**Kick-off: 750 W servo motor with holding brake, absolute encoder and timing pulley**

Our customer builds belt-driven handling axes for a large carmaker and faces it in price talks every year. He wants one motor, delivered with its pulley, that he can fit unchanged for years. Bearings, seals and fasteners must therefore be types that several makers supply. Plan for 20,000 a year.

**Drive**
- 750 W at 3000 rpm (2.4 N m), 7.2 N m peak, 4500 rpm at most; nameplate 117 V, from a 200 V class amplifier that gives up to 190 V.
- Rotor inertia without the pulley: at most 1 kg cm², because the axes index in short steps.
- Shaft load: 392 N radial at the belt, 147 N axial.

**Holding and position**
- With power off it holds 2.4 N m, and the belt may give by 1 mm at most. Release is by 24 V, which may sag by a tenth.
- 17-bit absolute position; whole turns are counted through a power cut, on battery.

**Fit**
- Mounting: 80 mm square face, spigot 70 h7 x 3, four M6 bolts on a 90 mm circle.
- Shaft end 19 h6 x 40 with a 6 mm key and an M5 end thread, since some axes take a coupling.
- Pulley: 36 teeth, for a T5 belt 25 mm wide. Fitters change it on site with hand tools.
- At most 200 mm behind the mounting face and 70 mm in front. The body stays within 95 mm square; cable outlets may rise to 65 mm above the axis.
- At most 5 kg with the pulley.

**Surroundings**
- 0 to 40 °C, IP55 except at the shaft opening and the plugs.
- The customer bolts it to a dark aluminium plate of at least 300 x 300 x 12 mm. At rated load the winding stays within class B, 130 °C.

We are a motor works. At some 90 motors a day we have no hands for inserting coils, and only one microscope bench for fine setting work.

# The design

**What the brief loads**

Rated power fits the torque: 2.4 N m x 314 rad/s = 754 W. The belt runs at a radius of 36 x 5 / 2π = 28.6 mm, so peak torque pulls 7.2 / 0.0286 = 251 N. The 392 N limit leaves room for belt tension. The tight limits are heat, inertia and length.

**1. A slim rotor for short steps**

At equal torque per rotor surface, inertia grows with the square of the diameter. I choose 33 mm over the magnets and 54 mm of active length. Peak shear in the gap is then about 76 kPa.

- Inertia: magnets 0.24, core 0.14, shaft 0.23, the rest about 0.16; together about 0.8 kg cm².
- A 45 mm rotor would need only 29 mm of length, but would reach about 1.2 kg cm² and miss the limit.

Sixteen NdFeB arcs, 3 mm thick, form eight poles in two rows. With twelve teeth, cogging repeats every 15°, so I stagger the rows by 7.5°. At 4500 rpm a 6.7 g magnet pulls outward with 22 N; the bond and a glass-fibre wrap hold it. The running gap is 0.5 mm.

**2. Winding without hands**

- A closed ring would have to be wound through slot openings of 2.2 mm with 0.85 mm wire. That is slow and fills the slots badly.
- Twelve loose teeth wind well, but leave 24 wire ends to join.
- A hinged chain wins. The die shears the yoke behind eleven slots down to a 0.5 mm web, and behind the twelfth right through. The welded stack opens into a straight row, a flyer winds it, and it is rolled up and welded shut. The four coils of a phase are one run, so only six ends reach the connection board.

Each tooth carries 37 turns. Four 26 g coils hold about 20 m of wire, or 0.63 ohm per phase cold.

**3. Getting the heat to the flange**

Resin alone would make a simple body but a poor heat path. I shrink a 6063 aluminium tube, 75 mm outside with a 1.5 mm wall, on the core, and mould the black thermoset body round it. From mid-core to flange the tube has 0.042 / (200 x 346e-6) = 0.6 K/W; resin of the same section would be at least 100 times worse. The tie-bolt holes pass 0.55 mm outside the tube, so it can't grow.

The same tube carries the registers for flange and brake housing, and earths both through bare faces.

**4. Bearings either side of the brake**

The brake sits between stator and rear bearing. Behind the bearing it would push the code disc far out on an overhang; now the disc runs 21 mm from the bearing's middle.

- The front bearing's shoulder lies 4 mm behind the mounting face. Level with it, the 20 mm bearing seat would take the last 4 of the shaft end's 40 mm, and a coupling could grip only 36. The deeper flange adds 0.004 / (96 x 0.0022) = 0.02 K/W to the heat's way, about 1 K at the winding.
- The belt's middle lies 44 mm before the front bearing's middle, and the bearings are 132.5 mm apart. The front one carries 392 x (132.5 + 44.25) / 132.5 = 523 N, the rear one 131 N.
- With 147 N axial and 80 N from the wave washer behind the rear bearing, a 6204 (12.7 kN) sees about 720 N: (12,700 / 720)³ million turns, about 30,000 h at 3000 rpm.
- A retainer and a circlip locate the front bearing. The rear 6202 floats against a wave washer, so heat can lengthen the shaft.
- Bending at the 19 mm circlip groove is 14.3 N m / 673 mm³ = 21 MPa. Even a notch factor of 4 makes that only 84 MPa, against some 250 MPa that C45 bears in rotating bending.
- The seals don't touch the inner ring, because rubbing ones would add heat.

**5. Holding with the power off**

Six springs of 12.1 N/mm, pressed by 3.05 mm, give 222 N. Two friction faces at 23.25 mm with a friction of 0.35 hold 222 x 2 x 0.35 x 0.02325 = 3.6 N m. The surplus is for wear and grease: 2.4 N m needs a friction of 0.233.

To release, the coil must beat 233 N. At 1.2 T the inner pole of 390 mm² pulls 223 N, and the outer pole adds over 70 N. The gap of 0.15 ±0.05 mm comes from three ground or faced lengths: spacer, armature and disc. No one adjusts it.

**6. Reading the shaft**

An optical disc gives 131,072 counts a turn, or 0.0014 mm at the belt. A ring magnet on the same hub is there for sensors that count whole turns on battery; sensors and counter aren't in the model yet and must be placed on the board before release. The disc is centred and bonded on its hub at the microscope bench, away from the motor. The hub then slides on the shaft to set the 0.4 mm gap.

**7. A pulley that fitters can change**

A plain bore with set screws marks the shaft, and a shrink fit needs heat. A slit cone drawn in by three M5 screws needs one hex key, and two tapped holes jack it out. At 2 kN per screw it grips the 15.5 mm of shaft inside it with about 23 N m, against 7.2; the key is the backup. The 26.5 mm between the guide flanges takes the 25 mm belt.

**8. Keeping water out**

Two FKM O-rings (68 x 1.5, squeezed by about 19 %) seal the registers. A foam gasket seals the encoder cover, bonded washers the tie bolts, epoxy the power and encoder cables, and a grommet the brake leads. The earth core ends under its own screw on the tube, in the potting. A loop in the encoder cores lets the cover come off while still plugged in.

**Making, at 20,000 a year**

- Front flange and brake housing: die-cast A380; bearing seats and registers turned.
- Laminations, retainer, guide flanges, armature and brake plate: stamped. The brake's faces are ground.
- Shaft, rotor core, pulley, bushing, spacers and disc hub: turned; running and press seats ground, pulley hobbed.
- Brake yoke and splined hub: pressed and sintered, so groove and spline need no cutting.
- Insulators, bobbin, outlets, encoder base and cover: injection-moulded, with draft.
- Bought: bearings, magnets, keys, O-rings, standard screws, code disc, encoder chip, plugs.

**Assembly**

1. Weld the core; fit liners and insulators; open, wind, roll up and weld.
2. Add the board, shrink on the frame, solder the power cores, mould the body; fit the earth terminal and pot the outlet.
3. Build the rotor, magnetise and balance it.
4. Set it in the flange; pass the retainer over it and screw it down.
5. Lower the stator, with a jig holding the rotor off the bore.
6. Build the brake on its yoke and screw it into the housing. Slide it over the hub with 24 V on the coil, so the disc is free to find the spline. Tighten four tie bolts.
7. Fit rear bearing, wave washer and encoder; set gap and read head; store the zero; close the cover.
8. Fit key, pulley and bushing.

**Check against the brief**

| Target | Verdict |
|---|---|
| 750 W, 2.4 / 7.2 N m, 4500 rpm, 117 V | To be tested; I estimate full peak torque up to 4300 rpm |
| Inertia 1 kg cm² | Met, about 0.8 |
| 392 N radial, 147 N axial | Met: front bearing about 30,000 h, shaft 84 MPa at the notch |
| Holds 2.4 N m | Met, 3.6 at a friction of 0.35 |
| Belt gives 1 mm at most | Met at nominal sizes: spline and spacers leave 0.9°, or 0.45 mm; their widths still need tolerances that keep the play under 2° |
| Release at 24 V less a tenth | To be tested hot |
| 17-bit position, turns on battery | To be tested, once the turn sensors are in |
| Mounting, T5 pulley | Met: 80 mm square, spigot 70 h7 x 3, four 6.6 mm holes on 90 mm; 36 teeth, 26.5 mm for the belt; gauge the rounded tooth tips on the first pulley |
| Shaft end 19 h6 x 40, key, M5 thread | Met: it stands out 40 mm, all of it 19 h6; key and thread met |
| Pulley changed with hand tools | Met, with a 4 mm hex key |
| 200 mm behind, 70 in front | Met, 181.5 and 60.5 |
| 95 square, outlets 65 | Met, 82 and 57.5 |
| 5 kg | Met, 4.0 |
| IP55, 0 to 40 °C | To be tested |
| Winding 130 °C | To be tested; estimate 121 to 128 |
| Standard parts from several makers | Met for bearings, O-rings and bought screws; missed for the four tie bolts and the cover gasket, which we make ourselves; to be checked for the brake leads' grommet and the bonded washers. Question to the customer before release: does he accept bolts and gasket if he gets their drawings, so that other makers can supply them too? |
| 20,000 a year, no coils inserted by hand | Coils met: a flyer winds them. Volume open: the one microscope bench has 480 / 90 = 5.3 minutes per disc in an eight-hour shift, so centring must be timed |

**Trade-offs and open points**

- The heat margin is thin and there is no thermistor. The amplifier's overload model guards the winding, and a brighter or smaller plate means derating. If the heat run tops 130 °C, the core must grow; 18.5 mm of length is free.
- At 100 K above room temperature the frame's 0.09 mm shrink fit falls below 0.01 mm, and to nothing at the loose end of its tolerance. The resin moulded through the frame's holes then backs it up. Whether the loosened joint still passes the heat is open: run the loosest fit hot, and tighten the fit if it fails.
- The shaft opening has no oil seal, so the motor mustn't face a spray there.
- The die's pin for the dowel hole in the flange is 12.9 mm long and only 0.85 mm thick at its tip, so it would soon break. The dowel needs 4 mm: before the die is made the pin must be cut to about 5 mm; the model still has the long one.

design.py (build123d, millimetres) builds the pieces and their assembly, and ends with product, the parts list, where each made piece names the folder of its shop programs. Its other words: bodies: what moves as one, the first standing still; joins: how the copies of a body hold; joints: a tree, each at 0 in the pose drawn; after: joints that move first; flexible: thin and springy; stops: copies that meet at the end of a range; springs: their two ends; cables: drawn only; order: each copy with the way it comes from, and how far; show: about six seconds of the product at work; stands: false if it is held, hung or bolted down; mounted: what a wall, door or bench holds; set: formed after fitting; in_place: wound, tied or threaded where it sits; carries: the load of its use; yearly: how many are made in a year; spec: the ratings, loads, sizes and flows of such a product; drives: what moves each axis; tolerances: datums, sizes and fits that matter, by piece. Part 1 of 3:

FILE: design.py
"""750 W AC servo motor with holding brake, absolute encoder and timing pulley.

Pieces are drawn with z along the shaft toward the rear and y up. A station (..._AT) is a distance behind the front bearing's shoulder; the mounting face lies at FACE_AT.
"""
from functools import cache
from math import cos, radians, sin, sqrt, tan

from build123d import *

AXIS_HEIGHT = 41
LEAD_IN = 0.5
PITCH = {2: 0.4, 3: 0.5, 4: 0.7, 5: 0.8}
CLEARANCE = {2: 2.4, 3: 3.4, 4: 4.5, 5: 5.5}

# The outline that stator, brake housing and cover share: bands above and below, flats at the sides
HALF, BAND_HALF, FLAT_HALF = 39.5, 25.5, 21.5
BAND_ROOT = (26.5, 27)
ROOT_R, EDGE_R = 4, 0.8
TIE_CIRCLE, TIE_ANGLE = 81, 59
TIE_LENGTH, TIE_THREAD_L, TIE_SHANK_D, TIE_HEAD_D, TIE_HEAD_H, TIE_KEY, TIE_SOCKET = 130, 16, 3.55, 7, 4, 3, 2.2
REGISTER_D, REGISTER_PLAY, REGISTER_L, RECESS_L = 71, 0.02, 4, 4.5
SEAL_DEPTH, SEAL_FROM, SEAL_W, O_RING_T = 1.2, 0.8, 2, 1.5  # groove for an O-ring 68 x 1.5
DOWEL, DOWEL_SUNK, DOWEL_SPOT, DOWEL_SLOT = (2.5, 8), 4, (15.8, -36.7), (3, 2.6)  # ISO 2338; clocks flange, stator and brake housing

# Front flange: the 80 mm servo flange, spigot 70 h7, four M6 bolts on a 90 circle
FACE_AT = -4  # the front bearing sits so far behind the mounting face that the whole shaft end is 19 h6
FLANGE_W, FLANGE_R, EAR_T, FLANGE_T = 80, 7.5, 8, 11.5  # FLANGE_T is counted from the bearing's shoulder
SPIGOT_D, SPIGOT_H = 70, 3
MOUNT_CIRCLE, MOUNT_D = 90, 6.6
CAST_STOCK, OUTER_DRAFT, INNER_DRAFT = 0.4, 1.5, 3
SHAFT_OPENING, RING_RELIEF_D, RING_RELIEF = 30, 41, 0.5
FRONT_HUB_D, POCKET_D, POCKET_FLOOR, POCKET_DRAFT = 53, 65.4, FACE_AT, 1.8
CORINGS, CORING_D, CORING_L, TIE_CORE_D = [(x, y) for x in (-35.9, 35.9) for y in (-18, 18)], 5, 12.5, 3.1
BAND_CORINGS, BAND_CORING_D, DOWEL_CORE_D = [(-15, -36.2), (-15, 36.2), (15, 36.2)], 3.6, 2.2
FRONT_BEARING = (20, 47, 14)  # 6204
RETAINER_D, RETAINER_T, RETAINER_CIRCLE, RETAINER_NIP = 63, 1.5, 56, 0.12
RETAINER_ANGLES, RETAINER_THREAD_L, RETAINER_BOSS_W = (0, 90, 180, 270), 7.5, 6

# Stator: a hinged chain of twelve teeth
CORE_AT, SHEET_T, SHEETS = 26.5, 0.5, 108
CORE_L = SHEETS * SHEET_T
CORE_D, BORE_D, TEETH, TOOTH_W = 72, 34.4, 12, 5.4
TIP_BACK, YOKE_FACE, SLOT_OPENING, SLOT_R = 19, 31.5, 2.2, 0.6
HALF_PITCH = 180 / TEETH
HINGE_WEB, HINGE_HOLE, SHEAR_W = 0.5, 0.8, 0.02
HINGE_CIRCLE = CORE_D - 2 * HINGE_WEB - HINGE_HOLE
WELD_GROOVE_R, WELD_GROOVE_DEPTH = 1.2, 0.6
WELD_GROOVE_CIRCLE = CORE_D + 2 * (WELD_GROOVE_R - WELD_GROOVE_DEPTH)
PEG_CIRCLE, PEG_D, PEG_HOLE, PEG_L, PEG_BOSS_D = 64.6, 1.5, 1.7, 2.5, 2.4
LINER_T, LINER_FOLD_R, LINER_OVERHANG, LINER_FLAP, COIL_GAP = 0.5, 0.4, 2, 2.5, 1.25
COIL_FROM, COIL_TO, COIL_WINDOW = TIP_BACK + LINER_T, YOKE_FACE - LINER_T, TOOTH_W + 2 * LINER_T
SADDLE_R, CHEEK_T, INNER_CHEEK, OUTER_CHEEK = 0.5, 1, (7.2, 4.4), (14, 7.6)  # cheeks: width and height
SADDLE_T = LINER_OVERHANG + SADDLE_R
RING_BOARD_T, RING_BOARD_BORE = 1.2, 42
RING_BOARD_AT = CORE_AT + CORE_L + OUTER_CHEEK[1]
LEAD_PADS, LEAD_PAD_Y = (6, 0, -6), 29
PHASE_TEETH = [range(first, first + TEETH, 3) for first in (2, 3, 4)]  # V, W and U, each wound in one run
MAGNET_WIRE_D, TURNS, START_CIRCLES, STAR_CIRCLE = 0.85, 37, (57, 50, 57), 57
CROSSOVER_CIRCLES, CROSSOVER_D = (41, 44, 47), 1.4  # in glass-fibre sleeving

# Stator frame, body and power outlet
BODY_L = 83
HOUSING_AT = FLANGE_T + BODY_L
FRAME_D, FRAME_SHRINK, FRAME_REAR_BORE, FRAME_MOUTH, FRAME_LEAD_IN = 75, 0.09, 69, 66, (0.3, 0.7)
FLOW_HOLES, FLOW_HOLE_D = [(21.5, (45, 135, 225, 315)), (91, (0, 180, 270))], 4  # station and angles
BODY_RELIEF, PIN_DRAFT, BODY_TIE_D = 0.25, 0.5, 4.9  # the resin ends short of the frame's faces
FRONT_ROOM_D, FRONT_ROOM_L, REAR_ROOM_L, ROOM_LEAN = 62.4, 6.3, 1, 0.3
GATE_SPOT, GATE_BOSS_D = (0, -27.5), 4
PAD_W, PAD_L, PAD_H = 31, 20, 4.5
TOWER_AT, TOWER_W, TOWER_L, TOWER_H, TOWER_SUNK, TOWER_STEP, TOWER_RIM = 87.3, 19, 10.5, 16.5, 3, 10, 0.8
OUTLET_WALL, CORE_WIRE_D, CORE_WIRE_PITCH = 1.5, 2.2, 3.8
CORE_WIRES = [(1.5 - k) * CORE_WIRE_PITCH for k in range(4)]
CORE_WIRE_AT = RING_BOARD_AT + RING_BOARD_T + CORE_WIRE_D / 2
TOWER_SEAT = HALF + PAD_H - TOWER_SUNK
WINDOW_W, WINDOW_L, EARTH_POCKET = 17, 3.6, (17, 9.2)
EARTH_AT, EARTH_FLAT, EARTH_FLAT_L, EARTH_WASHER, EARTH_SCREW = 85.7, 37, 6.4, (3.2, 6, 0.4), (3, 4, 5.6, 2.4)
EARTH_HOLE_L = 3.4  # a plug keeps so much of the screw's hole free of resin
TERMINAL_D, TERMINAL_T, TERMINAL_BARREL = 5.5, 0.8, (3.4, 5)

# Shaft: 19 h6 x 40 with an ISO 773 key 6 x 6 x 25 and an M5 end thread
SHAFT_D, SHAFT_FROM, SHAFT_PLAY = 19, FACE_AT - 40, 0.01
KEY, KEY_AT, KEYWAY_DEPTH = (6, 25), FACE_AT - 25, 3.5
COLLAR_D, CORE_SEAT_D, WAIST_D, HUB_SEAT_D, NECK_D, STUB_D = 25, 21, 20, 18, 17.8, 8
BEARING_GRIP, PRESS = 0.01, 0.03
CIRCLIP_GROOVE_D, CIRCLIP_GROOVE_W, CIRCLIP_T = 19, 1.3, 1.2  # DIN 471 20 x 1.2
JOURNAL_FROM, STUB_AT, SHAFT_END = FACE_AT, 146, 165
END_THREAD_L, STUB_FLAT, STUB_FLAT_L = 10, 3.5, 6
HUB_KEY, HUB_KEYWAY_DEPTH = (5, 10), 3
REAR_BEARING, REAR_BEARING_AT = (15, 35, 11), 134  # 6202

# Rotor: eight poles in two staggered rows
ROTOR_CORE_D, MAGNET_D, POLES, MAGNET_ARC, STAGGER, BOND, WRAP_T = 27, 33, 8, 42, 7.5, 0.03, 0.2

# Brake housing and its outlet
HOUSING_L, HOUSING_GROW, HOUSING_DRAFT = 42.5, 1.1, 0.75
HOUSING_BACK = HOUSING_AT + HOUSING_L
CHAMBER_D, CHAMBER_DRAFT, CHAMBER_FLOOR, PILOT_L, SEAT_BORE = 70.4, 1.1, 39, 3, 52
REAR_HUB_D, REAR_HUB_H, BASE_CIRCLE, BOSS_D = 42, 12, 45, 7
BASE_ANGLES, HOUSING_THREAD_L = (60, 180, 300), 7.5
TIE_SEAL = (4.5, 7, 1)  # bonded seal for M4
TIE_SINK_D, TIE_SINK, HOUSING_CORING_L, COVER_CORE_D, COVER_CORE_L = 7.3, TIE_HEAD_H + TIE_SEAL[2], 27, 2.4, 9.5
CAP_X, CAP_AT, CAP_W, CAP_L, CAP_H, CAP_SEAT = -8, 102.5, 22, 10, 8.5, 40.5
CAP_HEEL, CAP_SEAM = 2, (0.5, 0.25)  # its back slopes out by the heel; width and depth of the seam along its top
CAP_SCREW_X, CAP_SCREW_Y, LUG_W, LUG_H = -14, 44.8, 5.5, 6.6
BRAKE_LEAD_X, BRAKE_LEAD_AT, BRAKE_LEAD_HOLE, BRAKE_WIRE_D, BRAKE_WIRE_PITCH = -5.5, CAP_AT, 5, 1.6, 2
LEAD_BUSH_D, LEAD_BUSH_BORE, LEAD_BUSH_L, LEAD_BUSH_HEAD_D, LEAD_BUSH_HEAD_H = 5.6, BRAKE_WIRE_D, 6, 6.5, 6.8

# Brake: six springs clamp the disc between armature and plate, and the coil draws the armature back to the yoke
HUB_AT, HUB_L, SPLINES, SPLINE_ROOT_D, SPLINE_TIP_D, SPLINE_W, SPLINE_PLAY = 92, 11, 12, 27, 30, 3.4, 0.15
PLATE_T, PLATE_D, PLATE_BORE = 2.8, 65, 42
DISC_T, DISC_D, ARMATURE_T, BRAKE_GAP = 4, 51, 3.8, 0.15
DISC_RELIEF, DISC_BOSS_D, DISC_BOSS_L, DISC_DRAFT = 0.5, 37, 2.5, 2
YOKE_AT, YOKE_D, YOKE_PLAY, YOKE_BORE, YOKE_L = 108.5, 66, 0.15, 27, 24
ARMATURE_AT = YOKE_AT - BRAKE_GAP - ARMATURE_T
DISC_AT = ARMATURE_AT - DISC_T
PLATE_AT = DISC_AT - PLATE_T
GROOVE_BORE, GROOVE_D, GROOVE_L = 35, 51, 20
POLE_CIRCLE, LEAD_ANGLE, LEAD_SLOT_W, LEAD_SLOT_L = 58.5, 100, 5, 5
YOKE_ANGLES = tuple(LEAD_ANGLE + 120 * k for k in range(3))
SPACER_ANGLES = tuple(a - 60 for a in YOKE_ANGLES)
SPRING_ANGLES = tuple(LEAD_ANGLE + 30 + 60 * k for k in range(6))
SPACER_D, SPACER_BORE, SPACER_L, NOTCH_PLAY = 6.5, 3.2, YOKE_AT - DISC_AT, 0.15
NOTCH_W = SPACER_D + NOTCH_PLAY
SPACER_SEAT_D, SPACER_SEAT_L, SPACER_PILOT_PLAY, SPACER_PILOT_L = 4.9, 2, 0.05, 1.5
SPACER_EDGE, SPACER_THREAD_L, YOKE_THREAD_L = 0.2, 10.5, 7.5
YOKE_DOWEL_ANGLE, YOKE_DOWEL_HOLE = SPACER_ANGLES[1], 2.8
SPRING_D, SPRING_WIRE, SPRING_COILS, SPRING_FREE, SPRING_POCKET_D, SPRING_POCKET_L = 5, 0.9, 8, 15.4, 5.3, 12.2
SPRING_FITTED = SPRING_POCKET_L + BRAKE_GAP
BOBBIN_L, BOBBIN_WALL, BOBBIN_PLAY, BOBBIN_CONE, WINDING_D = 19, 0.9, 0.2, 0.2, 49.8

# Encoder
BASE_AT = HOUSING_BACK + REAR_HUB_H
WAVE_D, WAVE_BORE, WAVE_T, WAVE_FITTED, WAVE_FREE = 34.6, 28.5, 0.4, 1.5, 3
BASE_D, BASE_T, BASE_BORE, BASE_PILOT_BORE = 58, 2.5, 14, 30
BASE_PILOT_L = BASE_AT - REAR_BEARING_AT - REAR_BEARING[2] - WAVE_FITTED
POST_CIRCLE, POST_D, POST_H, POST_PILOT, POST_PILOT_L, PIN_POST_D = 51, 5, 13.5, 1.8, 6.5, 3
POST_ANGLES, LOCATOR_ANGLES, POST_CORE_D, POST_CORE_L = (30, 150, 270), (195, 330), 2.6, 5
TRACK_R, LAMP_D, LAMP_L, LAMP_FLANGE, LAMP_TAB, LAMP_LEAD_PITCH = 17, 4.7, 6, (5.6, 0.5), 1, 2.54  # TO-46
BARREL_D, BARREL_BORE, BARREL_H, BARREL_SLOT, BARREL_LEDGE, BARREL_FLOOR = 8.5, 5.9, 5, 3.6, 3, 1.3
BOARD_T, PIN_D, HEAD_SHIFT = 1.6, 1.6, 0.3  # the board shifts so far each way, to set the read head on the tracks
ENCODER_BOARD_AT = BASE_AT + POST_H
ENCODER_BOARD_BORE, ENCODER_BOARD_FLAT, SOCKET_Y, BOARD_SCREW_D = 18, 22, 19, 2.2
ARRAY_W, ARRAY_T, GRATING_T, OPTICAL_GAP, LAMP_PADS_X, LAMP_PADS_Y = 5, 0.9, 0.5, 0.4, 26, 1.25
CODE_DISC_D, CODE_DISC_BORE, CODE_DISC_T, CENTRING_ROOM = 42, 12, 1, 0.3
CODE_DISC_AT = ENCODER_BOARD_AT - ARRAY_T - GRATING_T - OPTICAL_GAP - CODE_DISC_T
DISC_HUB_AT, DISC_HUB_L, DISC_HUB_D, DISC_COLLAR_D, DISC_COLLAR_T = 153, 13.5, 16, 20, 1.5
SET_SCREW_AT, SET_SCREW_ANGLES, SET_SCREW_L = 155.6, (90, 210), 4
TURN_MAGNET_D, TURN_MAGNET_BORE, TURN_MAGNET_L = 15, 10, 3

# Encoder cover and its outlet
GASKET_T, GASKET_FITTED, GASKET_WEB = 1.5, 1, 3.1
COVER_AT = HOUSING_BACK + GASKET_FITTED
COVER_L, COVER_GROW, COVER_WALL, COVER_END, COVER_DRAFT = 36, 1.5, 3, 2.5, 2.3
CROWN_H, CROWN_W, CROWN_BAND, CROWN_D = 3.5, 78.6, 25, 62
COVER_SCREWS = [(x, y) for x in (-34.3, 34.3) for y in (-16.8, 16.8)]
WELL_D, WELL_BOSS_D, WELL_FLOOR, COVER_SPIGOT_D, COVER_SPIGOT_SUNK, COVER_SPIGOT_SEAT = 6.2, 9.6, 3, 6, 1.5, 6.2
BOSS_AT, BOSS_W, BOSS_L, BOSS_H = 164.8, 25.5, 18, 8
ENCODER_CABLE_D, SLEEVE_BORE, SLEEVE_D, SLEEVE_HOLE = 7, 9.5, 12, 12.3
FERRULE_D, FERRULE_L = 8.4, 5
SERVICE_LOOP, SERVICE_LOOP_D, SERVICE_LOOP_AT = (-2, 16), 18, 171.5

# Pulley for a T5 belt 25 wide, and its taper bushing
PULLEY_AT, PULLEY_L, PULLEY_HUB_D, PULLEY_HUB_L, PULLEY_D = FACE_AT - 48.5, 30.5, 50, 2, 56.4
PULLEY_TEETH, FIRST_GAP = 36, 4.7
GAP_DEPTH, GAP_TOP, GAP_FLANK, GAP_R, TIP_R = 1.95, 3.32, 25, 0.4, 0.6  # DIN 7721-2 groove T5, form N
GUIDE_D, GUIDE_BORE, GUIDE_T, GUIDE_FLAT_D, GUIDE_FLARE, GUIDE_BEND_R = 63, 50.1, 1.2, 55, 10, 5
STAKE_LIP, STAKE_W, STAKE_DEPTH = 0.4, 1.1, 0.6
BUSH_D, BUSH_T, BUSH_GAP, BUSH_CIRCLE = 44.5, 6, 1, 35
BUSH_AT = PULLEY_AT - BUSH_GAP - BUSH_T
CONE_L, CONE_END_D, CONE_ANGLE, CONE_ROOM, SLIT_W, SLIT_L = 25, 22.4, 4, 1.5, 6.5, 21
CLAMP_ANGLES, JACK_ANGLES, CLAMP_THREAD_L = (0, 120, 240), (150, 330), 15
HUB_KEYWAY_W, HUB_KEYWAY = 6.1, 2.8  # ISO 773, for a 6 mm key
SLEEVE_CABLE_D = 8


def polar(circle, angles):
    return [(circle / 2 * cos(radians(a)), circle / 2 * sin(radians(a))) for a in angles]


def slope(degrees):
    return tan(radians(degrees))


TIE_BOLTS = polar(TIE_CIRCLE, (TIE_ANGLE, 180 - TIE_ANGLE, 180 + TIE_ANGLE, -TIE_ANGLE))
TOOTH_ANGLES = [2 * k * HALF_PITCH for k in range(TEETH)]
SLOT_ANGLES = [angle + HALF_PITCH for angle in TOOTH_ANGLES]
WELD_GROOVES = polar(WELD_GROOVE_CIRCLE, TOOTH_ANGLES) + polar(CORE_D, SLOT_ANGLES[:1])  # behind each tooth, and on the joint that closes the ring
MOUNT_HOLES = polar(MOUNT_CIRCLE, (45, 135, 225, 315))
WINDING_STARTS = [polar(circle, [2 * HALF_PITCH * teeth[0]])[0] for circle, teeth in zip(START_CIRCLES, PHASE_TEETH)]
WINDING_ENDS = polar(STAR_CIRCLE, [2 * HALF_PITCH * teeth[-1] for teeth in PHASE_TEETH])
UP = (Align.CENTER, Align.CENTER, Align.MIN)
CUT = Mode.SUBTRACT


def level(z):
    return Plane.XY.offset(z)


def on_top(x, y, z):
    """A plane that faces up at that point, with its y toward the front."""
    return Plane((x, y, z), x_dir=(1, 0, 0), z_dir=(0, 1, 0))


def half_section(*corners):
    """A section to revolve about z, from (diameter, z) corners."""
    with BuildSketch(Plane.XZ) as s:
        Polygon(*[(d / 2, z) for d, z in corners], align=None)
    return s.sketch


def ring_section(bore, outside, length, edge=0, z=0):
    """The section of a ring, with its edges broken if edge is given."""
    with BuildSketch(Plane.XZ) as s:
        with Locations(((bore + outside) / 4, z + length / 2)):
            Rectangle((outside - bore) / 2, length)
        if edge:
            chamfer(s.vertices(), edge)
    return s.sketch


def outline(grow=0, z=0):
    """The motor's outline, grown all round."""
    right = [(BAND_HALF, -HALF), (BAND_ROOT[0], -BAND_ROOT[1]), (HALF, -FLAT_HALF), (HALF, FLAT_HALF), BAND_ROOT, (BAND_HALF, HALF)]
    with BuildSketch(level(z)) as s:
        Polygon(*right, *[(-x, -y) for x, y in right], align=None)
        if grow:
            offset(amount=grow, kind=Kind.INTERSECTION, mode=Mode.REPLACE)
        corners = s.vertices().sort_by_distance((0, 0, 0))
        fillet(corners[4:], max(EDGE_R + grow, EDGE_R) if grow >= 0 else 2 * EDGE_R)
        fillet(s.vertices().sort_by_distance((0, 0, 0))[:4], ROOT_R - grow)
    return s.sketch


def drill_depth(d, thread):
    return thread + 3 * PITCH[d]


def tapped_hole(d, thread):
    """A blind tapped hole from z = 0 along +z, with the tap drill's point."""
    core, deep = d - PITCH[d], drill_depth(d, thread)
    with BuildPart() as p:
        revolve(half_section((0, 0), (d, 0), (d, thread), (core, thread), (core, deep), (0, deep + core / 2 * slope(20))), Axis.Z)
    return p.part


def dowel_hole():
    with BuildPart() as p:
        Cylinder(DOWEL[0] / 2, DOWEL_SUNK, align=UP)
    return p.part


def cored_hole(d, start, end, draft):
    """A hole that two pins form, d across at its mouths."""
    waist = d - (end - start) * slope(draft)
    with BuildPart() as p:
        revolve(half_section((0, start), (d, start), (waist, (start + end) / 2), (d, end), (0, end)), Axis.Z)
    return p.part


def from_behind(spots, z):
    return [Location((x, y, z), (180, 0, 0)) for x, y in spots]


def radial(angle, radius, z):
    """A place at that angle and radius, with its z pointing outward."""
    return Rot(Z=angle - 90) * on_top(0, radius, z).location


# ---------------------------------------------------------------- front flange

def flange_casting():
    """The die casting, parted at the back of the ears."""
    hub_end, ring_end = FRONT_BEARING[2] + CAST_STOCK, FLANGE_T + REGISTER_L + CAST_STOCK
    seat_d, stock = FRONT_BEARING[1] - 2 * CAST_STOCK, CAST_STOCK
    ear_back, spigot_end = FACE_AT + EAR_T, FACE_AT - SPIGOT_H - stock
    with BuildPart() as p:
        with BuildSketch(level(ear_back)):
            RectangleRounded(FLANGE_W, FLANGE_W, FLANGE_R)
        extrude(amount=-EAR_T - stock, taper=OUTER_DRAFT)
        extrude(outline(FLANGE_W / 2 - HALF, ear_back), amount=FLANGE_T - ear_back + stock, taper=OUTER_DRAFT)
        revolve(half_section((0, spigot_end), (SPIGOT_D + 2 * stock, spigot_end), (SPIGOT_D + 3 * stock, FACE_AT), (0, FACE_AT)), Axis.Z)
        revolve(half_section((0, FLANGE_T), (CORE_D + 3 * stock, FLANGE_T), (CORE_D + 2 * stock, ring_end), (0, ring_end)), Axis.Z)
        # the room inside the register, down to the hub's end, then the bearing's seat and the shaft opening, which a skin closes
        revolve(half_section((0, ring_end), (POCKET_D + stock / 2, ring_end), (POCKET_D, hub_end), (seat_d, hub_end), (seat_d - 2 * stock, stock),
                             (SHAFT_OPENING - 2 * stock, stock), (SHAFT_OPENING - 3 * stock, FACE_AT), (0, FACE_AT)), Axis.Z, mode=CUT)
        # four pockets between the retainer's bosses
        with BuildSketch(level(hub_end)) as pockets:
            Circle(POCKET_D / 2)
            Circle(FRONT_HUB_D / 2, mode=CUT)
            with PolarLocations(RETAINER_CIRCLE / 2, len(RETAINER_ANGLES)):
                Rectangle(2 * BOSS_D, RETAINER_BOSS_W, mode=CUT)
            fillet(pockets.vertices(), 1.2)
        extrude(amount=POCKET_FLOOR - hub_end, taper=POCKET_DRAFT, mode=CUT)
        with BuildSketch(level(ear_back)):
            with Locations(MOUNT_HOLES):
                Circle(MOUNT_D / 2 - stock / 2)
        extrude(amount=-EAR_T - stock, taper=INNER_DRAFT, mode=CUT)
        # the heavy corners are cored from the joint face, and the tie bolts' holes from both sides
        with BuildSketch(level(FLANGE_T + stock)):
            with Locations(CORINGS):
                Circle(CORING_D / 2)
            with Locations(BAND_CORINGS):
                Circle(BAND_CORING_D / 2)
            with Locations(DOWEL_SPOT):
                Circle(DOWEL_CORE_D / 2)
        extrude(amount=-CORING_L - stock, taper=INNER_DRAFT, mode=CUT)
        with Locations(TIE_BOLTS):
            add(cored_hole(TIE_CORE_D, FACE_AT - stock, FLANGE_T + stock, INNER_DRAFT), mode=CUT)
    return p.part


def seal_root(bore):
    return bore - 2 * SEAL_DEPTH


def register_corners(z, bore):
    """A register for that bore which rises from z, with its O-ring groove and lead-in, as (diameter, z) from the root to the tip."""
    d, root, tip = bore - REGISTER_PLAY, seal_root(bore), z + REGISTER_L
    return [(d, z), (d, z + SEAL_FROM), (root, z + SEAL_FROM), (root, z + SEAL_FROM + SEAL_W), (d, z + SEAL_FROM + SEAL_W), (d, tip - LEAD_IN), (d - 2 * LEAD_IN, tip)]


def make_front_flange():
    far, seat_d, hub_end, tip = 2 * FLANGE_W, FRONT_BEARING[1], FRONT_BEARING[2] - RETAINER_NIP, FLANGE_T + REGISTER_L
    spigot_end = FACE_AT - SPIGOT_H
    with BuildPart() as p:
        add(flange_casting())
        # mounting face and spigot
        revolve(half_section((0, spigot_end), (SPIGOT_D - 2 * LEAD_IN, spigot_end), (SPIGOT_D, spigot_end + LEAD_IN), (SPIGOT_D, FACE_AT), (far, FACE_AT), (far, -far), (0, -far)), Axis.Z, mode=CUT)
        # register, bearing seat, relief for the inner ring and shaft opening
        revolve(half_section((far, FLANGE_T), *register_corners(FLANGE_T, CORE_D), (POCKET_D + 2 * CAST_STOCK, tip), (POCKET_D + 2 * CAST_STOCK, hub_end),
                             (seat_d + 2 * LEAD_IN, hub_end), (seat_d, hub_end - LEAD_IN), (seat_d, 0), (RING_RELIEF_D, 0), (RING_RELIEF_D, -RING_RELIEF),
                             (SHAFT_OPENING, -RING_RELIEF), (SHAFT_OPENING, -far), (0, -far), (0, far), (far, far)), Axis.Z, mode=CUT)
        with Locations(level(FACE_AT)):
            with Locations(MOUNT_HOLES):
                Cylinder(MOUNT_D / 2, FLANGE_T, align=UP, mode=CUT)
                Cone(MOUNT_D / 2 + 0.3, 0, MOUNT_D / 2 + 0.3, align=UP, mode=CUT)
            with Locations(TIE_BOLTS):
                Cylinder(2, FLANGE_T - FACE_AT, align=UP, mode=CUT)
                Cone(2.2, 0, 2.2, align=UP, mode=CUT)
        with Locations(from_behind(polar(RETAINER_CIRCLE, RETAINER_ANGLES), hub_end)):
            add(tapped_hole(3, RETAINER_THREAD_L), mode=CUT)
        with Locations(from_behind([DOWEL_SPOT], FLANGE_T)):
            add(dowel_hole(), mode=CUT)
    return p.part


def make_bearing_retainer():
    with BuildPart() as p:
        with BuildSketch():
            Circle(RETAINER_D / 2)
            Circle(RING_RELIEF_D / 2, mode=CUT)
            with Locations(polar(RETAINER_CIRCLE, RETAINER_ANGLES)):
                Circle(CLEARANCE[3] / 2, mode=CUT)
        extrude(amount=RETAINER_T)
    return p.part


# ---------------------------------------------------------------- stator

def in_slot(along, across):
    """A point given along and across the first tooth, in the frame of the slot beside it (x out along the slot's middle)."""
    c, s = cos(radians(HALF_PITCH)), sin(radians(HALF_PITCH))
    return (along * c + across * s, along * s - across * c)


def beside_gap(along, gap):
    """How far from the tooth's middle a line lies that keeps half that gap from the slot's middle."""
    return along * slope(HALF_PITCH) - gap / 2 / cos(radians(HALF_PITCH))


def slot_corners():
    """The slot's wall from one lip round to the other."""
    side = [in_slot(TIP_BACK, beside_gap(TIP_BACK, SLOT_OPENING)), in_slot(TIP_BACK, TOOTH_W / 2), in_slot(YOKE_FACE, TOOTH_W / 2)]
    return [*side, (YOKE_FACE / cos(radians(HALF_PITCH)), 0), *[(x, -y) for x, y in side[::-1]]]


def slot_shape():
    lip = slot_corners()[0]
    with BuildSketch() as s:
        with BuildLine():
            FilletPolyline(*slot_corners(), radius=SLOT_R)
            Polyline(lip, (BORE_D / 2 - 1, lip[1]), (BORE_D / 2 - 1, -lip[1]), (lip[0], -lip[1]))
        make_face()
    return s.sketch


def make_stator_lamination():
    """The yoke is sheared through behind each slot, up to a thin hinge at its rim, and right through behind the first: the stack opens into a straight row of teeth."""
    from_slot = (Align.MIN, Align.CENTER)
    with BuildPart() as p:
        with BuildSketch():
            Circle(CORE_D / 2)
            Circle(BORE_D / 2, mode=CUT)
            with PolarLocations(0, TEETH, HALF_PITCH):
                add(slot_shape(), mode=CUT)
                Rectangle(HINGE_CIRCLE / 2, SHEAR_W, align=from_slot, mode=CUT)
            with Locations(polar(HINGE_CIRCLE, SLOT_ANGLES[1:])):
                Circle(HINGE_HOLE / 2, mode=CUT)
            with PolarLocations(0, 1, SLOT_ANGLES[0]):
                Rectangle(CORE_D, SHEAR_W, align=from_slot, mode=CUT)
            with Locations(WELD_GROOVES):
                Circle(WELD_GROOVE_R, mode=CUT)
            with PolarLocations(PEG_CIRCLE / 2, TEETH):
                Circle(PEG_HOLE / 2, mode=CUT)
        extrude(amount=SHEET_T)
    return p.part


def liner_face(inset):
    """One face of the liner on a tooth's flank, from flap to flap, as (along, across)."""
    tip, floor, flank, gap = TIP_BACK + inset, YOKE_FACE - inset, TOOTH_W / 2 + inset, COIL_GAP - 2 * (LINER_T - inset)
    on_gap = lambda along: (along, beside_gap(along, gap))
    return [on_gap(TIP_BACK + LINER_FLAP), on_gap(tip), (tip, flank), (floor, flank), on_gap(floor), on_gap(YOKE_FACE - LINER_FLAP)]


def make_slot_liner():
    """Lines one flank of a tooth, stands out of the core at both ends, and closes over the coil with two flaps."""
    with BuildPart() as p:
        with BuildSketch(level(-LINER_OVERHANG)):
            with BuildLine():
                outer, inner = (FilletPolyline(*liner_face(inset), radius=LINER_FOLD_R + LINER_T - inset) for inset in (0, LINER_T))
                for end in (0, 1):
                    Line(outer @ end, inner @ end)
            make_face()
        extrude(amount=CORE_L + 2 * LINER_OVERHANG, dir=(0, 0, 1))
    return p.part


def across_tooth(along, z=0):
    return Plane((along, 0, z), x_dir=(0, 1, 0), z_dir=(1, 0, 0))


def outer_cheek(draft):
    """The cheek that holds a coil off the frame, with the boss and pin that carry the connection board."""
    width, height = OUTER_CHEEK
    with BuildPart() as p:
        with BuildSketch():
            with Locations((YOKE_FACE + CHEEK_T / 2, 0)):
                Rectangle(CHEEK_T, width)
            with Locations((PEG_CIRCLE / 2, 0)):
                Circle(PEG_BOSS_D / 2)
        extrude(amount=height, taper=draft)
        with Locations((PEG_CIRCLE / 2, 0, height)):
            Cylinder(PEG_D / 2, RING_BOARD_T, align=UP)
    return p.part


def make_tooth_insulator():
    """Caps one end of a tooth, between the ends of its two liners."""
    with BuildPart() as p:
        add(outer_cheek(PIN_DRAFT))
        with BuildSketch():
            with Locations((TIP_BACK - CHEEK_T / 2, 0)):
                Rectangle(CHEEK_T, INNER_CHEEK[0])
        extrude(amount=INNER_CHEEK[1], taper=PIN_DRAFT)
        with BuildSketch(across_tooth(TIP_BACK - CHEEK_T / 2)) as s:
            Rectangle(TOOTH_W, SADDLE_T, align=(Align.CENTER, Align.MIN))
            fillet(s.vertices().group_by(Axis.Y)[-1], SADDLE_R)
        extrude(amount=YOKE_FACE - TIP_BACK + CHEEK_T)
        with Locations((PEG_CIRCLE / 2, 0, -PEG_L)):
            Cylinder(PEG_D / 2, PEG_L, align=UP)
        chamfer(p.edges().group_by(Axis.Z)[0], 0.3)
    return p.part


def coil_outside():
    """A tooth's winding, which thickens outward with the slot; the core runs from z = 0."""
    build = beside_gap(COIL_TO, COIL_GAP) - COIL_WINDOW / 2
    with BuildPart() as p:
        with BuildSketch(across_tooth(COIL_TO, CORE_L / 2)):
            RectangleRounded(COIL_WINDOW + 2 * build, CORE_L + 2 * (SADDLE_T + build), SADDLE_R + build)
        extrude(amount=COIL_FROM - COIL_TO, taper=HALF_PITCH)
    return p.part


def make_stator_coil():  # five layers of 12, 11, 8, 4 and 2 turns
    with BuildPart() as p:
        add(coil_outside())
        with BuildSketch(across_tooth(COIL_FROM, CORE_L / 2)):
            RectangleRounded(COIL_WINDOW, CORE_L + 2 * SADDLE_T, SADDLE_R)
        extrude(amount=COIL_TO - COIL_FROM, mode=CUT)
        chamfer([e for face in p.faces().filter_by(Axis.X) for e in face.edges()], LINER_FOLD_R)
    return p.part


def make_connection_board():
    with BuildPart() as p:
        with BuildSketch():
            Circle(PEG_CIRCLE / 2)
            Circle(RING_BOARD_BORE / 2, mode=CUT)
            with PolarLocations(PEG_CIRCLE / 2, TEETH):
                Circle(PEG_HOLE / 2, mode=CUT)
        extrude(amount=RING_BOARD_T)
    return p.part


def frame_bore():
    """(diameter, z) through the frame from its front face: the flange's register, the core's seat and shoulder, and the rear mouth."""
    core_from, core_to, seat, (lead_in, lead_in_l) = CORE_AT - FLANGE_T, CORE_AT + CORE_L - FLANGE_T, CORE_D - FRAME_SHRINK, FRAME_LEAD_IN
    return [(CORE_D + 2 * lead_in, 0), (CORE_D, lead_in_l), (CORE_D, core_from - 2), (seat, core_from - 1), (seat, core_to), (FRAME_REAR_BORE, core_to),
            (FRAME_REAR_BORE, BODY_L - REAR_ROOM_L), (FRAME_MOUTH, BODY_L - REAR_ROOM_L), (FRAME_MOUTH, BODY_L + REGISTER_L)]


def frame_openings():
    """The window for the phase cores, and the holes through which the resin passes from inside to outside."""
    with BuildPart() as p:
        with BuildSketch(on_top(0, FRAME_D / 2, CORE_WIRE_AT - FLANGE_T)):
            SlotOverall(WINDOW_W, WINDOW_L)
        extrude(amount=(FRAME_REAR_BORE - FRAME_D) / 2 - 2)
        with Locations([radial(angle, FRAME_MOUTH / 2, station - FLANGE_T) for station, angles in FLOW_HOLES for angle in angles]):
            Cylinder(FLOW_HOLE_D / 2, FRAME_D - FRAME_MOUTH, align=UP)
    return p.part


def earth_flat():
    with BuildPart() as p:
        with BuildSketch(on_top(0, EARTH_FLAT, EARTH_AT - FLANGE_T)):
            Rectangle(WINDOW_W, EARTH_FLAT_L)
        extrude(amount=1)
    return p.part


def make_stator_frame():
    """Shrunk on the core and clamped between flange and brake housing: it centres them, leads the winding's heat to the flange, and earths all three."""
    with BuildPart() as p:
        revolve(half_section(*frame_bore(), *register_corners(BODY_L, REGISTER_D)[::-1], (FRAME_D, BODY_L), (FRAME_D, 0)), Axis.Z)
        add(frame_openings(), mode=CUT)
        add(earth_flat(), mode=CUT)
        with Locations(on_top(0, EARTH_FLAT, EARTH_AT - FLANGE_T)):
            Hole(EARTH_SCREW[0] / 2, EARTH_SCREW[1])
    return p.part


def resin_channels():
    """The slots' openings and the gaps between the coils, in section."""
    gap_from, gap_to = (in_slot(along, beside_gap(along, COIL_GAP))[0] for along in (TIP_BACK + LINER_FLAP + LINER_T, YOKE_FACE - LINER_FLAP - LINER_T))
    with BuildSketch() as s:
        with PolarLocations(0, TEETH, HALF_PITCH):
            for start, end, width in ((BORE_D / 2 - 1, slot_corners()[0][0] - LINER_T / 4, SLOT_OPENING), (gap_from, gap_to, COIL_GAP)):
                with Locations(((start + end) / 2, 0)):
                    Rectangle(end - start, width)
    return s.sketch


@cache
def wound_stator():
    """Frame, core, insulation, coils, board and the phase cores' ends as the one insert that the body is moulded round, in the body's coordinates."""
    core_from, register, tip = CORE_AT - FLANGE_T, REGISTER_D - REGISTER_PLAY, BODY_L + REGISTER_L
    with BuildPart() as head:
        add(coil_outside())
        split(bisect_by=level(CORE_L + LINER_OVERHANG), keep=Keep.TOP)
        with Locations(level(CORE_L)):
            add(outer_cheek(0))
            with Locations((COIL_TO, 0)):
                Box(LINER_T, *OUTER_CHEEK, align=(Align.MIN, Align.CENTER, Align.MIN))
            with Locations((COIL_FROM, 0)):
                Box(COIL_FROM - BORE_D / 2 + 1, *INNER_CHEEK, align=(Align.MAX, Align.CENTER, Align.MIN))
    with BuildPart() as end:
        with PolarLocations(0, TEETH):
            add(head.part)
    with BuildPart() as wound:
        with BuildSketch():
            Circle(CORE_D / 2)
            add(resin_channels(), mode=CUT)
        extrude(amount=CORE_L)
        with BuildSketch(level(-LINER_OVERHANG)):
            RegularPolygon(YOKE_FACE, TEETH, major_radius=False, rotation=HALF_PITCH)
            add(resin_channels(), mode=CUT)
        extrude(amount=CORE_L + 2 * LINER_OVERHANG)
        add(end.part)
        add(mirror(end.part, level(CORE_L / 2), mode=Mode.PRIVATE))
        revolve(ring_section(RING_BOARD_BORE, PEG_CIRCLE, RING_BOARD_T, z=RING_BOARD_AT - CORE_AT), Axis.Z)
        # the rear heads and the laced crossover wires fill the room under the board; the resin that seeps between them isn't drawn
        revolve(ring_section(2 * COIL_FROM - LINER_T, 2 * YOKE_FACE + CHEEK_T / 2, OUTER_CHEEK[1] - LINER_OVERHANG, z=CORE_L + LINER_OVERHANG), Axis.Z)
        Cylinder(BORE_D / 2, 4 * CORE_L, mode=CUT)
    with BuildPart() as p:
        revolve(half_section(*frame_bore(), (register, tip), (register, BODY_L), (FRAME_D, BODY_L), (FRAME_D, 0)), Axis.Z)
        add(frame_openings(), mode=CUT)
        add(earth_flat(), mode=CUT)
        with Locations(level(core_from)):
            add(wound.part)
        with Locations([on_top(x, LEAD_PAD_Y - CORE_WIRE_D, CORE_WIRE_AT - FLANGE_T - 0.1) for x in LEAD_PADS]):
            Cylinder(CORE_WIRE_D / 2 + 0.1, EARTH_FLAT - LEAD_PAD_Y + CORE_WIRE_D, align=UP)
        with Locations(on_top(0, EARTH_FLAT - EARTH_HOLE_L, EARTH_AT - FLANGE_T)):
            Cylinder(EARTH_SCREW[0] / 2, EARTH_HOLE_L, align=UP)
    return p.part


def earth_pocket():
    """The pocket under the power outlet, which ends on the frame and its flat, in the body's coordinates."""
    with BuildPart() as frame:
        Cylinder(FRAME_D / 2, BODY_L, align=UP)
        split(bisect_by=on_top(0, EARTH_FLAT, 0), keep=Keep.BOTTOM)
    with BuildPart() as p:
        with BuildSketch(on_top(0, CORE_D / 2, TOWER_AT - FLANGE_T)):
            RectangleRounded(*EARTH_POCKET, 1)
        extrude(amount=TOWER_SEAT - CORE_D / 2, taper=-2 * PIN_DRAFT)
        add(frame.part, mode=CUT)
    return p.part


def outlet_pocket():
    """The seat of the power outlet, and the pocket below it, in the body's coordinates."""
    with BuildPart() as p:
        with BuildSketch(on_top(0, HALF + PAD_H, TOWER_AT - FLANGE_T)):
            RectangleRounded(TOWER_W + 0.2, TOWER_L + 0.2, 0.7)
            with Locations((TOWER_W / 2, 0)):
                RectangleRounded(2, 5, 0.5)  # room for the outlet's gate
        extrude(amount=-TOWER_SUNK)
        add(earth_pocket())
    return p.part


def body_shell():
    """The stator body without the room of the insert."""
    waist, back, floor, frame = CORE_AT + CORE_L / 2 - FLANGE_T, BODY_L - BODY_RELIEF, BODY_L - REAR_ROOM_L, (FRAME_D + CORE_D) / 2
    bore = lambda z: BORE_D + 0.2 + 2 * abs(z - waist) * slope(PIN_DRAFT)
    with BuildPart() as p:
        with BuildSketch(on_top(0, HALF, BODY_L)):
            RectangleRounded(PAD_W, 2 * PAD_L, 1)
        extrude(amount=PAD_H, taper=INNER_DRAFT)
        split(bisect_by=level(back), keep=Keep.BOTTOM)
        extrude(outline(0, BODY_RELIEF), amount=back - BODY_RELIEF)
        # the mandrel
        revolve(half_section((0, 0), (frame, 0), (frame, RECESS_L), (FRONT_ROOM_D, RECESS_L), (FRONT_ROOM_D - ROOM_LEAN, FRONT_ROOM_L),
                             *[(bore(z), z) for z in (FRONT_ROOM_L, waist, floor)], (frame, floor), (frame, BODY_L), (0, BODY_L)), Axis.Z, mode=CUT)
        with BuildSketch(level(back)):
            with Locations(GATE_SPOT):
                Circle(GATE_BOSS_D / 2)
        extrude(amount=floor - back, taper=-INNER_DRAFT)
        with Locations(TIE_BOLTS):
            add(cored_hole(BODY_TIE_D, 0, BODY_L, PIN_DRAFT), mode=CUT)
        # a radial slot for the dowel in each end
        for z, way in ((0, 1), (BODY_L, -1)):
            with BuildSketch(level(z)):
                with Locations(DOWEL_SPOT):
                    SlotOverall(*DOWEL_SLOT, rotation=Vector(*DOWEL_SPOT).get_signed_angle(Vector(1, 0)))
            extrude(amount=way * (DOWEL[1] - DOWEL_SUNK + LEAD_IN), mode=CUT)
        add(outlet_pocket(), mode=CUT)
    return p.part


def make_stator_body():
    with BuildPart() as p:
        add(body_shell())
        add(wound_stator(), mode=CUT)
    return p.part


def outlet_room(width, length, height):
    """The hollow of a cable outlet that stands on z = 0."""
    with BuildPart() as p:
        with BuildSketch():
            RectangleRounded(width - 2 * OUTLET_WALL, length - 2 * OUTLET_WALL, 0.8)
        extrude(amount=height - OUTLET_WALL, taper=PIN_DRAFT * 1.5)
    return p.part


def make_power_outlet():
    with BuildPart() as p:
        with BuildSketch():
            RectangleRounded(TOWER_W, TOWER_L, 0.7)
        extrude(amount=TOWER_STEP, taper=PIN_DRAFT)
        with BuildSketch(level(TOWER_STEP)):
            RectangleRounded(TOWER_W - 0.4, TOWER_L - 0.4, 0.6)
        extrude(amount=TOWER_H - TOWER_STEP, taper=PIN_DRAFT)
        add(outlet_room(TOWER_W, TOWER_L, TOWER_H - TOWER_RIM), mode=CUT)
        with BuildSketch(level(TOWER_H)):
            RectangleRounded(TOWER_W - 2.8, TOWER_L - 2.8, 0.6)
        extrude(amount=-TOWER_RIM, taper=INNER_DRAFT, mode=CUT)
        with Locations([(x, 0) for x in CORE_WIRES]):
            Cylinder(CORE_WIRE_D / 2 + 0.1, TOWER_H, align=UP, mode=CUT)
    return p.part


def make_ring_terminal():  # bent up at its barrel
    barrel_d, barrel_l = TERMINAL_BARREL
    with BuildPart() as p:
        with BuildSketch():
            Circle(TERMINAL_D / 2)
            SlotCenterPoint((CORE_WIRES[-1] / 2, 0), (0, 0), barrel_d)
            Circle(EARTH_WASHER[0] / 2, mode=CUT)
        extrude(amount=TERMINAL_T)
        with Locations((CORE_WIRES[-1], 0, TERMINAL_T)):
            Cylinder(barrel_d / 2, barrel_l, align=UP)
            Cylinder(CORE_WIRE_D / 2, barrel_l, align=UP, mode=CUT)
    return p.part


def potted_run(k):
    """(x, y, station) where a power core enters the potting, and where it leaves it."""
    barrel_top = EARTH_FLAT + EARTH_WASHER[2] + TERMINAL_T + TERMINAL_BARREL[1]
    start = (LEAD_PADS[k], EARTH_FLAT, CORE_WIRE_AT) if k < len(LEAD_PADS) else (CORE_WIRES[k], barrel_top, EARTH_AT)
    return start, (CORE_WIRES[k], TOWER_SEAT + TOWER_H - TOWER_RIM - OUTLET_WALL, TOWER_AT)


def make_outlet_potting():  # seals and anchors the power cores, buries the earth screw, and keys the outlet to the body
    seat = on_top(0, TOWER_SEAT, TOWER_AT)
    with BuildPart() as p:
        add(seat.to_local_coords(Pos(Z=FLANGE_T) * earth_pocket()))
        add(outlet_room(TOWER_W, TOWER_L, TOWER_H - TOWER_RIM))
        with Locations((0, TOWER_AT - EARTH_AT, EARTH_FLAT - TOWER_SEAT)):
            Cylinder(EARTH_WASHER[1] / 2, EARTH_WASHER[2] + TERMINAL_T + EARTH_SCREW[3], align=UP, mode=CUT)
            with Locations(level(EARTH_WASHER[2])):
                add(make_ring_terminal(), mode=CUT)
                with Locations((CORE_WIRES[-1], 0, TERMINAL_T)):
                    Cylinder(TERMINAL_BARREL[0] / 2, TERMINAL_BARREL[1], align=UP, mode=CUT)
        for k in range(len(CORE_WIRES)):
            start, end = (seat.to_local_coords(Vector(*point)) for point in potted_run(k))
            with Locations(Plane((start + end) / 2, z_dir=end - start)):
                Cylinder(CORE_WIRE_D / 2, (end - start).length + CORE_WIRE_D, mode=CUT)
    return p.part


# ---------------------------------------------------------------- rotor

def shaft_corners():
    """(diameter, station) from the drive end to the encoder end."""
    d, front, seat = SHAFT_D - SHAFT_PLAY, FRONT_BEARING[0] + BEARING_GRIP, CORE_SEAT_D + PRESS
    hub, rear, stub = HUB_SEAT_D - BOND, REAR_BEARING[0] + BEARING_GRIP, STUB_D - SHAFT_PLAY
    core_end, hub_end, c = CORE_AT + CORE_L, HUB_AT + HUB_L + 2, LEAD_IN
    return [(d - 2 * c, SHAFT_FROM), (d, SHAFT_FROM + c), (d, JOURNAL_FROM), (front, JOURNAL_FROM + c),
            (front, -CIRCLIP_GROOVE_W), (CIRCLIP_GROOVE_D, -CIRCLIP_GROOVE_W), (CIRCLIP_GROOVE_D, 0), (front, 0),
            (front, FRONT_BEARING[2]), (COLLAR_D, FRONT_BEARING[2]), (COLLAR_D, CORE_AT), (seat, CORE_AT), (seat, core_end), (WAIST_D, core_end + c),
            (WAIST_D, HUB_AT), (hub, HUB_AT), (hub, hub_end), (NECK_D, hub_end + c / 4), (NECK_D, REAR_BEARING_AT), (rear, REAR_BEARING_AT),
            (rear, STUB_AT - c), (rear - 2 * c, STUB_AT), (stub, STUB_AT), (stub, SHAFT_END - c), (stub - 2 * c, SHAFT_END)]


HUB_KEY_AT = HUB_AT + HUB_L / 2
KEYWAYS = [(KEY, KEY_AT, SHAFT_D / 2 - KEYWAY_DEPTH), (HUB_KEY, HUB_KEY_AT, HUB_SEAT_D / 2 - HUB_KEYWAY_DEPTH)]


def make_shaft():
    with BuildPart() as p:
        revolve(half_section((0, SHAFT_FROM), *shaft_corners(), (0, SHAFT_END)), Axis.Z)
        for (width, length), station, floor in KEYWAYS:
            with BuildSketch(on_top(0, floor, station)):
                SlotOverall(length, width, rotation=90)
            extrude(amount=width, mode=CUT)
        with Locations(level(SHAFT_FROM)):
            add(tapped_hole(5, END_THREAD_L), mode=CUT)
        # the flat that clocks the code disc's hub
        with BuildSketch(on_top(0, STUB_FLAT, SET_SCREW_AT)):
            Rectangle(STUB_D, STUB_FLAT_L)
        extrude(amount=STUB_D, mode=CUT)
    return p.part


def make_rotor_core():
    with BuildPart() as p:
        revolve(ring_section(CORE_SEAT_D, ROTOR_CORE_D, CORE_L, LEAD_IN), Axis.Z)
    return p.part


def make_magnet():
    with BuildPart() as p:
        revolve(ring_section(ROTOR_CORE_D + 2 * BOND, MAGNET_D, CORE_L / 2, 0.2), Axis.Z, MAGNET_ARC)
    return p.part


def make_ring(bore, outside, length, edge=0):
    """Bearing rings, the magnets' wrap, glass and other bought rings."""
    with BuildPart() as p:
        revolve(ring_section(bore, outside, length, edge), Axis.Z)
    return p.part


def make_key(width, length):
    with BuildPart() as p:
        with BuildSketch():
            SlotOverall(length, width, rotation=90)
        extrude(amount=width)
        chamfer(p.faces().sort_by(Axis.Z)[0].edges(), 0.25)
    return p.part

def make_circlip():
    with BuildPart() as p:
        with BuildSketch():
            with Locations((0, -0.5)):
                Circle(11.6)
            with Locations((-2.4, 11.2), (2.4, 11.2)):
                Circle(2)
                Circle(1, mode=CUT)
            Circle(CIRCLIP_GROOVE_D / 2, mode=CUT)
            Rectangle(1.2, 15, align=(Align.CENTER, Align.MIN), mode=CUT)
        extrude(amount=CIRCLIP_T)
    return p.part


# ---------------------------------------------------------------- brake

YOKE_SEAT = YOKE_AT + YOKE_L - HOUSING_AT
LUG_L = CAP_L - 2 * OUTLET_WALL - 0.2


def housing_casting():
    """The die casting, parted at its rear face, which is widest; a slide forms the outlet's seat and lug."""
    stock, hub_end, seat_d = CAST_STOCK, HOUSING_L + REAR_HUB_H + CAST_STOCK, REAR_BEARING[1] - 2 * CAST_STOCK
    step = YOKE_SEAT - PILOT_L
    with BuildPart() as p:
        extrude(outline(HOUSING_GROW, HOUSING_L), amount=-HOUSING_L - stock, taper=HOUSING_DRAFT)
        with BuildSketch(level(hub_end)) as hub:
            Circle(REAR_HUB_D / 2)
            with PolarLocations(BASE_CIRCLE / 2 - 1.5, 3, BASE_ANGLES[0]):
                SlotCenterToCenter(3, BOSS_D)
            fillet([v for v in hub.vertices() if abs(Vector(v).length - REAR_HUB_D / 2) < 0.01 and abs(v.Y) > 0.01], 2)
        extrude(amount=HOUSING_L - hub_end, taper=-OUTER_DRAFT)
        with BuildSketch(on_top(CAP_X, CAP_SEAT, CAP_AT + CAP_HEEL / 2 - HOUSING_AT)):
            RectangleRounded(CAP_W, CAP_L + CAP_HEEL, 1)
        extrude(amount=-1)
        with BuildSketch(on_top(CAP_SCREW_X, CAP_SEAT, CAP_AT - HOUSING_AT)):
            RectangleRounded(LUG_W, LUG_L, 1)
        extrude(amount=LUG_H, taper=1.2)
        revolve(half_section((0, -stock), (CHAMBER_D, -stock), (CHAMBER_D - 2 * step * slope(CHAMBER_DRAFT), step), (YOKE_D - 2 * stock, step), (YOKE_D - 3 * stock, YOKE_SEAT - stock),
                             (SEAT_BORE, YOKE_SEAT - stock), (SEAT_BORE - 2, CHAMBER_FLOOR), (seat_d - 2 * stock, CHAMBER_FLOOR), (seat_d, hub_end), (0, hub_end)), Axis.Z, mode=CUT)
        # the heavy corners, the tie bolts' holes and a lead for the cover's threads are cored
        with BuildSketch(level(-stock)):
            with Locations(CORINGS):
                Circle(CORING_D / 2)
        extrude(amount=HOUSING_CORING_L + stock, taper=OUTER_DRAFT, mode=CUT)
        with Locations(TIE_BOLTS):
            add(cored_hole(CLEARANCE[4] - stock / 2, -stock, HOUSING_L, OUTER_DRAFT), mode=CUT)
        with Locations(from_behind(COVER_SCREWS, HOUSING_L)):
            Cone(COVER_CORE_D / 2, COVER_CORE_D / 2 - 0.2, COVER_CORE_L, align=UP, mode=CUT)
    return p.part


def make_brake_housing():
    far, seat_d, hub_end = 2 * FLANGE_W, REAR_BEARING[1], HOUSING_L + REAR_HUB_H
    step = YOKE_SEAT - PILOT_L
    with BuildPart() as p:
        add(housing_casting())
        # face, register, the yoke's pilot and the bearing's seat
        revolve(half_section((far, 0), (REGISTER_D + 2 * LEAD_IN, 0), (REGISTER_D, LEAD_IN), (REGISTER_D, RECESS_L), (YOKE_D + 2 * LEAD_IN, RECESS_L), (YOKE_D + 2 * LEAD_IN, step),
                             (YOKE_D, step + LEAD_IN), (YOKE_D, YOKE_SEAT), (seat_d, YOKE_SEAT), (seat_d, hub_end - LEAD_IN), (seat_d + 2 * LEAD_IN, hub_end),
                             (far, hub_end), (far, far), (0, far), (0, -far), (far, -far)), Axis.Z, mode=CUT)
        with Locations(level(HOUSING_L)):
            with Locations(TIE_BOLTS):
                CounterBoreHole(CLEARANCE[4] / 2, TIE_SINK_D / 2, TIE_SINK, HOUSING_L)
            with Locations(polar(POLE_CIRCLE, YOKE_ANGLES)):
                Hole(CLEARANCE[4] / 2, HOUSING_L - YOKE_SEAT + 1)
            with Locations(polar(POLE_CIRCLE, [YOKE_DOWEL_ANGLE])):
                Hole(YOKE_DOWEL_HOLE / 2, HOUSING_L - YOKE_SEAT + 1)
            with Locations(COVER_SCREWS):
                Hole(COVER_SPIGOT_SEAT / 2, COVER_SPIGOT_SUNK)
        with Locations(DOWEL_SPOT):
            add(dowel_hole(), mode=CUT)
        with Locations(from_behind(COVER_SCREWS, HOUSING_L - COVER_SPIGOT_SUNK), from_behind(polar(BASE_CIRCLE, BASE_ANGLES), hub_end)):
            add(tapped_hole(3, HOUSING_THREAD_L), mode=CUT)
        with Locations(on_top(BRAKE_LEAD_X, CAP_SEAT, BRAKE_LEAD_AT - HOUSING_AT)):
            Hole(BRAKE_LEAD_HOLE / 2, 10)
        with Locations((CAP_SCREW_X, CAP_SCREW_Y, CAP_AT - HOUSING_AT)):
            Cylinder(1, CAP_L, mode=CUT)
    return p.part


def cap_block(inset, draft):
    """The brake outlet's outside, or its hollow."""
    with BuildPart() as p:
        with BuildSketch():
            with Locations((0, -CAP_HEEL)):
                RectangleRounded(CAP_W - 2 * inset, CAP_L + 2 * CAP_HEEL - 2 * inset, 0.8)
        extrude(amount=CAP_H - inset, taper=draft)
        split(bisect_by=Plane((0, inset - CAP_L / 2 - CAP_HEEL, 0), z_dir=(0, CAP_H, -CAP_HEEL)))
    return p.part


def make_brake_outlet():
    with BuildPart() as p:
        add(cap_block(0, 1))
        fillet(p.faces().sort_by(Axis.Y)[0].edges().sort_by(Axis.Z)[1:] + p.faces().sort_by(Axis.Z)[-1].edges().sort_by(Axis.Y)[1:], 0.6)
        add(cap_block(OUTLET_WALL, PIN_DRAFT * 1.5), mode=CUT)
        with BuildSketch(level(CAP_H)):
            SlotOverall(CAP_W - 2 * OUTLET_WALL, CAP_SEAM[0])
        extrude(amount=-CAP_SEAM[1], taper=INNER_DRAFT, mode=CUT)
        with Locations((BRAKE_LEAD_X - CAP_X, CAP_AT - BRAKE_LEAD_AT)):
            with BuildSketch():
                SlotCenterToCenter(BRAKE_WIRE_PITCH, BRAKE_WIRE_D + 0.3)
        extrude(amount=CAP_H, mode=CUT)
        with Locations(on_top(CAP_SCREW_X - CAP_X, CAP_L / 2, CAP_SCREW_Y - CAP_SEAT)):
            Hole(CLEARANCE[2] / 2, 2 * OUTLET_WALL)
    return p.part


def make_lead_bush():  # seals and grips the two brake leads, and the outlet keeps it in its hole
    with BuildPart() as p:
        revolve(half_section((0, -LEAD_BUSH_L), (LEAD_BUSH_D - 2 * LEAD_IN, -LEAD_BUSH_L), (LEAD_BUSH_D, LEAD_IN - LEAD_BUSH_L), (LEAD_BUSH_D, 0),
                             (LEAD_BUSH_HEAD_D, 0), (LEAD_BUSH_HEAD_D, LEAD_BUSH_HEAD_H), (0, LEAD_BUSH_HEAD_H)), Axis.Z)
        with GridLocations(BRAKE_WIRE_PITCH, 0, 2, 1):
            Hole(LEAD_BUSH_BORE / 2)
    return p.part


def yoke_blank(stock=0):
    """The yoke as sintered, with stock on its pole faces."""
    with BuildPart() as p:
        d = YOKE_D - YOKE_PLAY
        revolve(half_section((YOKE_BORE, -stock), (GROOVE_BORE, -stock), (GROOVE_BORE, GROOVE_L), (GROOVE_D, GROOVE_L), (GROOVE_D, -stock), (d, -stock),
                             (d, YOKE_L - LEAD_IN), (d - LEAD_IN, YOKE_L - LEAD_IN), (d - 4 * LEAD_IN, YOKE_L), (YOKE_BORE, YOKE_L)), Axis.Z)
    return p.part


def make_brake_yoke():
    with BuildPart() as p:
        add(yoke_blank())
        with Locations(polar(POLE_CIRCLE, SPRING_ANGLES)):
            Cylinder(SPRING_POCKET_D / 2, SPRING_POCKET_L, align=UP, mode=CUT)
        with Locations(polar(POLE_CIRCLE, SPACER_ANGLES)):
            add(tapped_hole(3, SPACER_THREAD_L), mode=CUT)
            Cylinder(SPACER_SEAT_D / 2, SPACER_SEAT_L, align=UP, mode=CUT)
        with Locations(from_behind(polar(POLE_CIRCLE, [YOKE_DOWEL_ANGLE]), YOKE_L)):
            add(dowel_hole(), mode=CUT)
        with Locations(from_behind(polar(POLE_CIRCLE, YOKE_ANGLES), YOKE_L)):
            add(tapped_hole(4, YOKE_THREAD_L), mode=CUT)
        with PolarLocations(POLE_CIRCLE / 2, 1, LEAD_ANGLE):
            Box(12, LEAD_SLOT_W, LEAD_SLOT_L, align=UP, mode=CUT)
    return p.part


BOBBIN_BORE, BOBBIN_D = GROOVE_BORE + BOBBIN_PLAY, GROOVE_D - 5 * BOBBIN_PLAY
BOBBIN_TUBE_D = BOBBIN_BORE + 2 * BOBBIN_WALL + 0.2
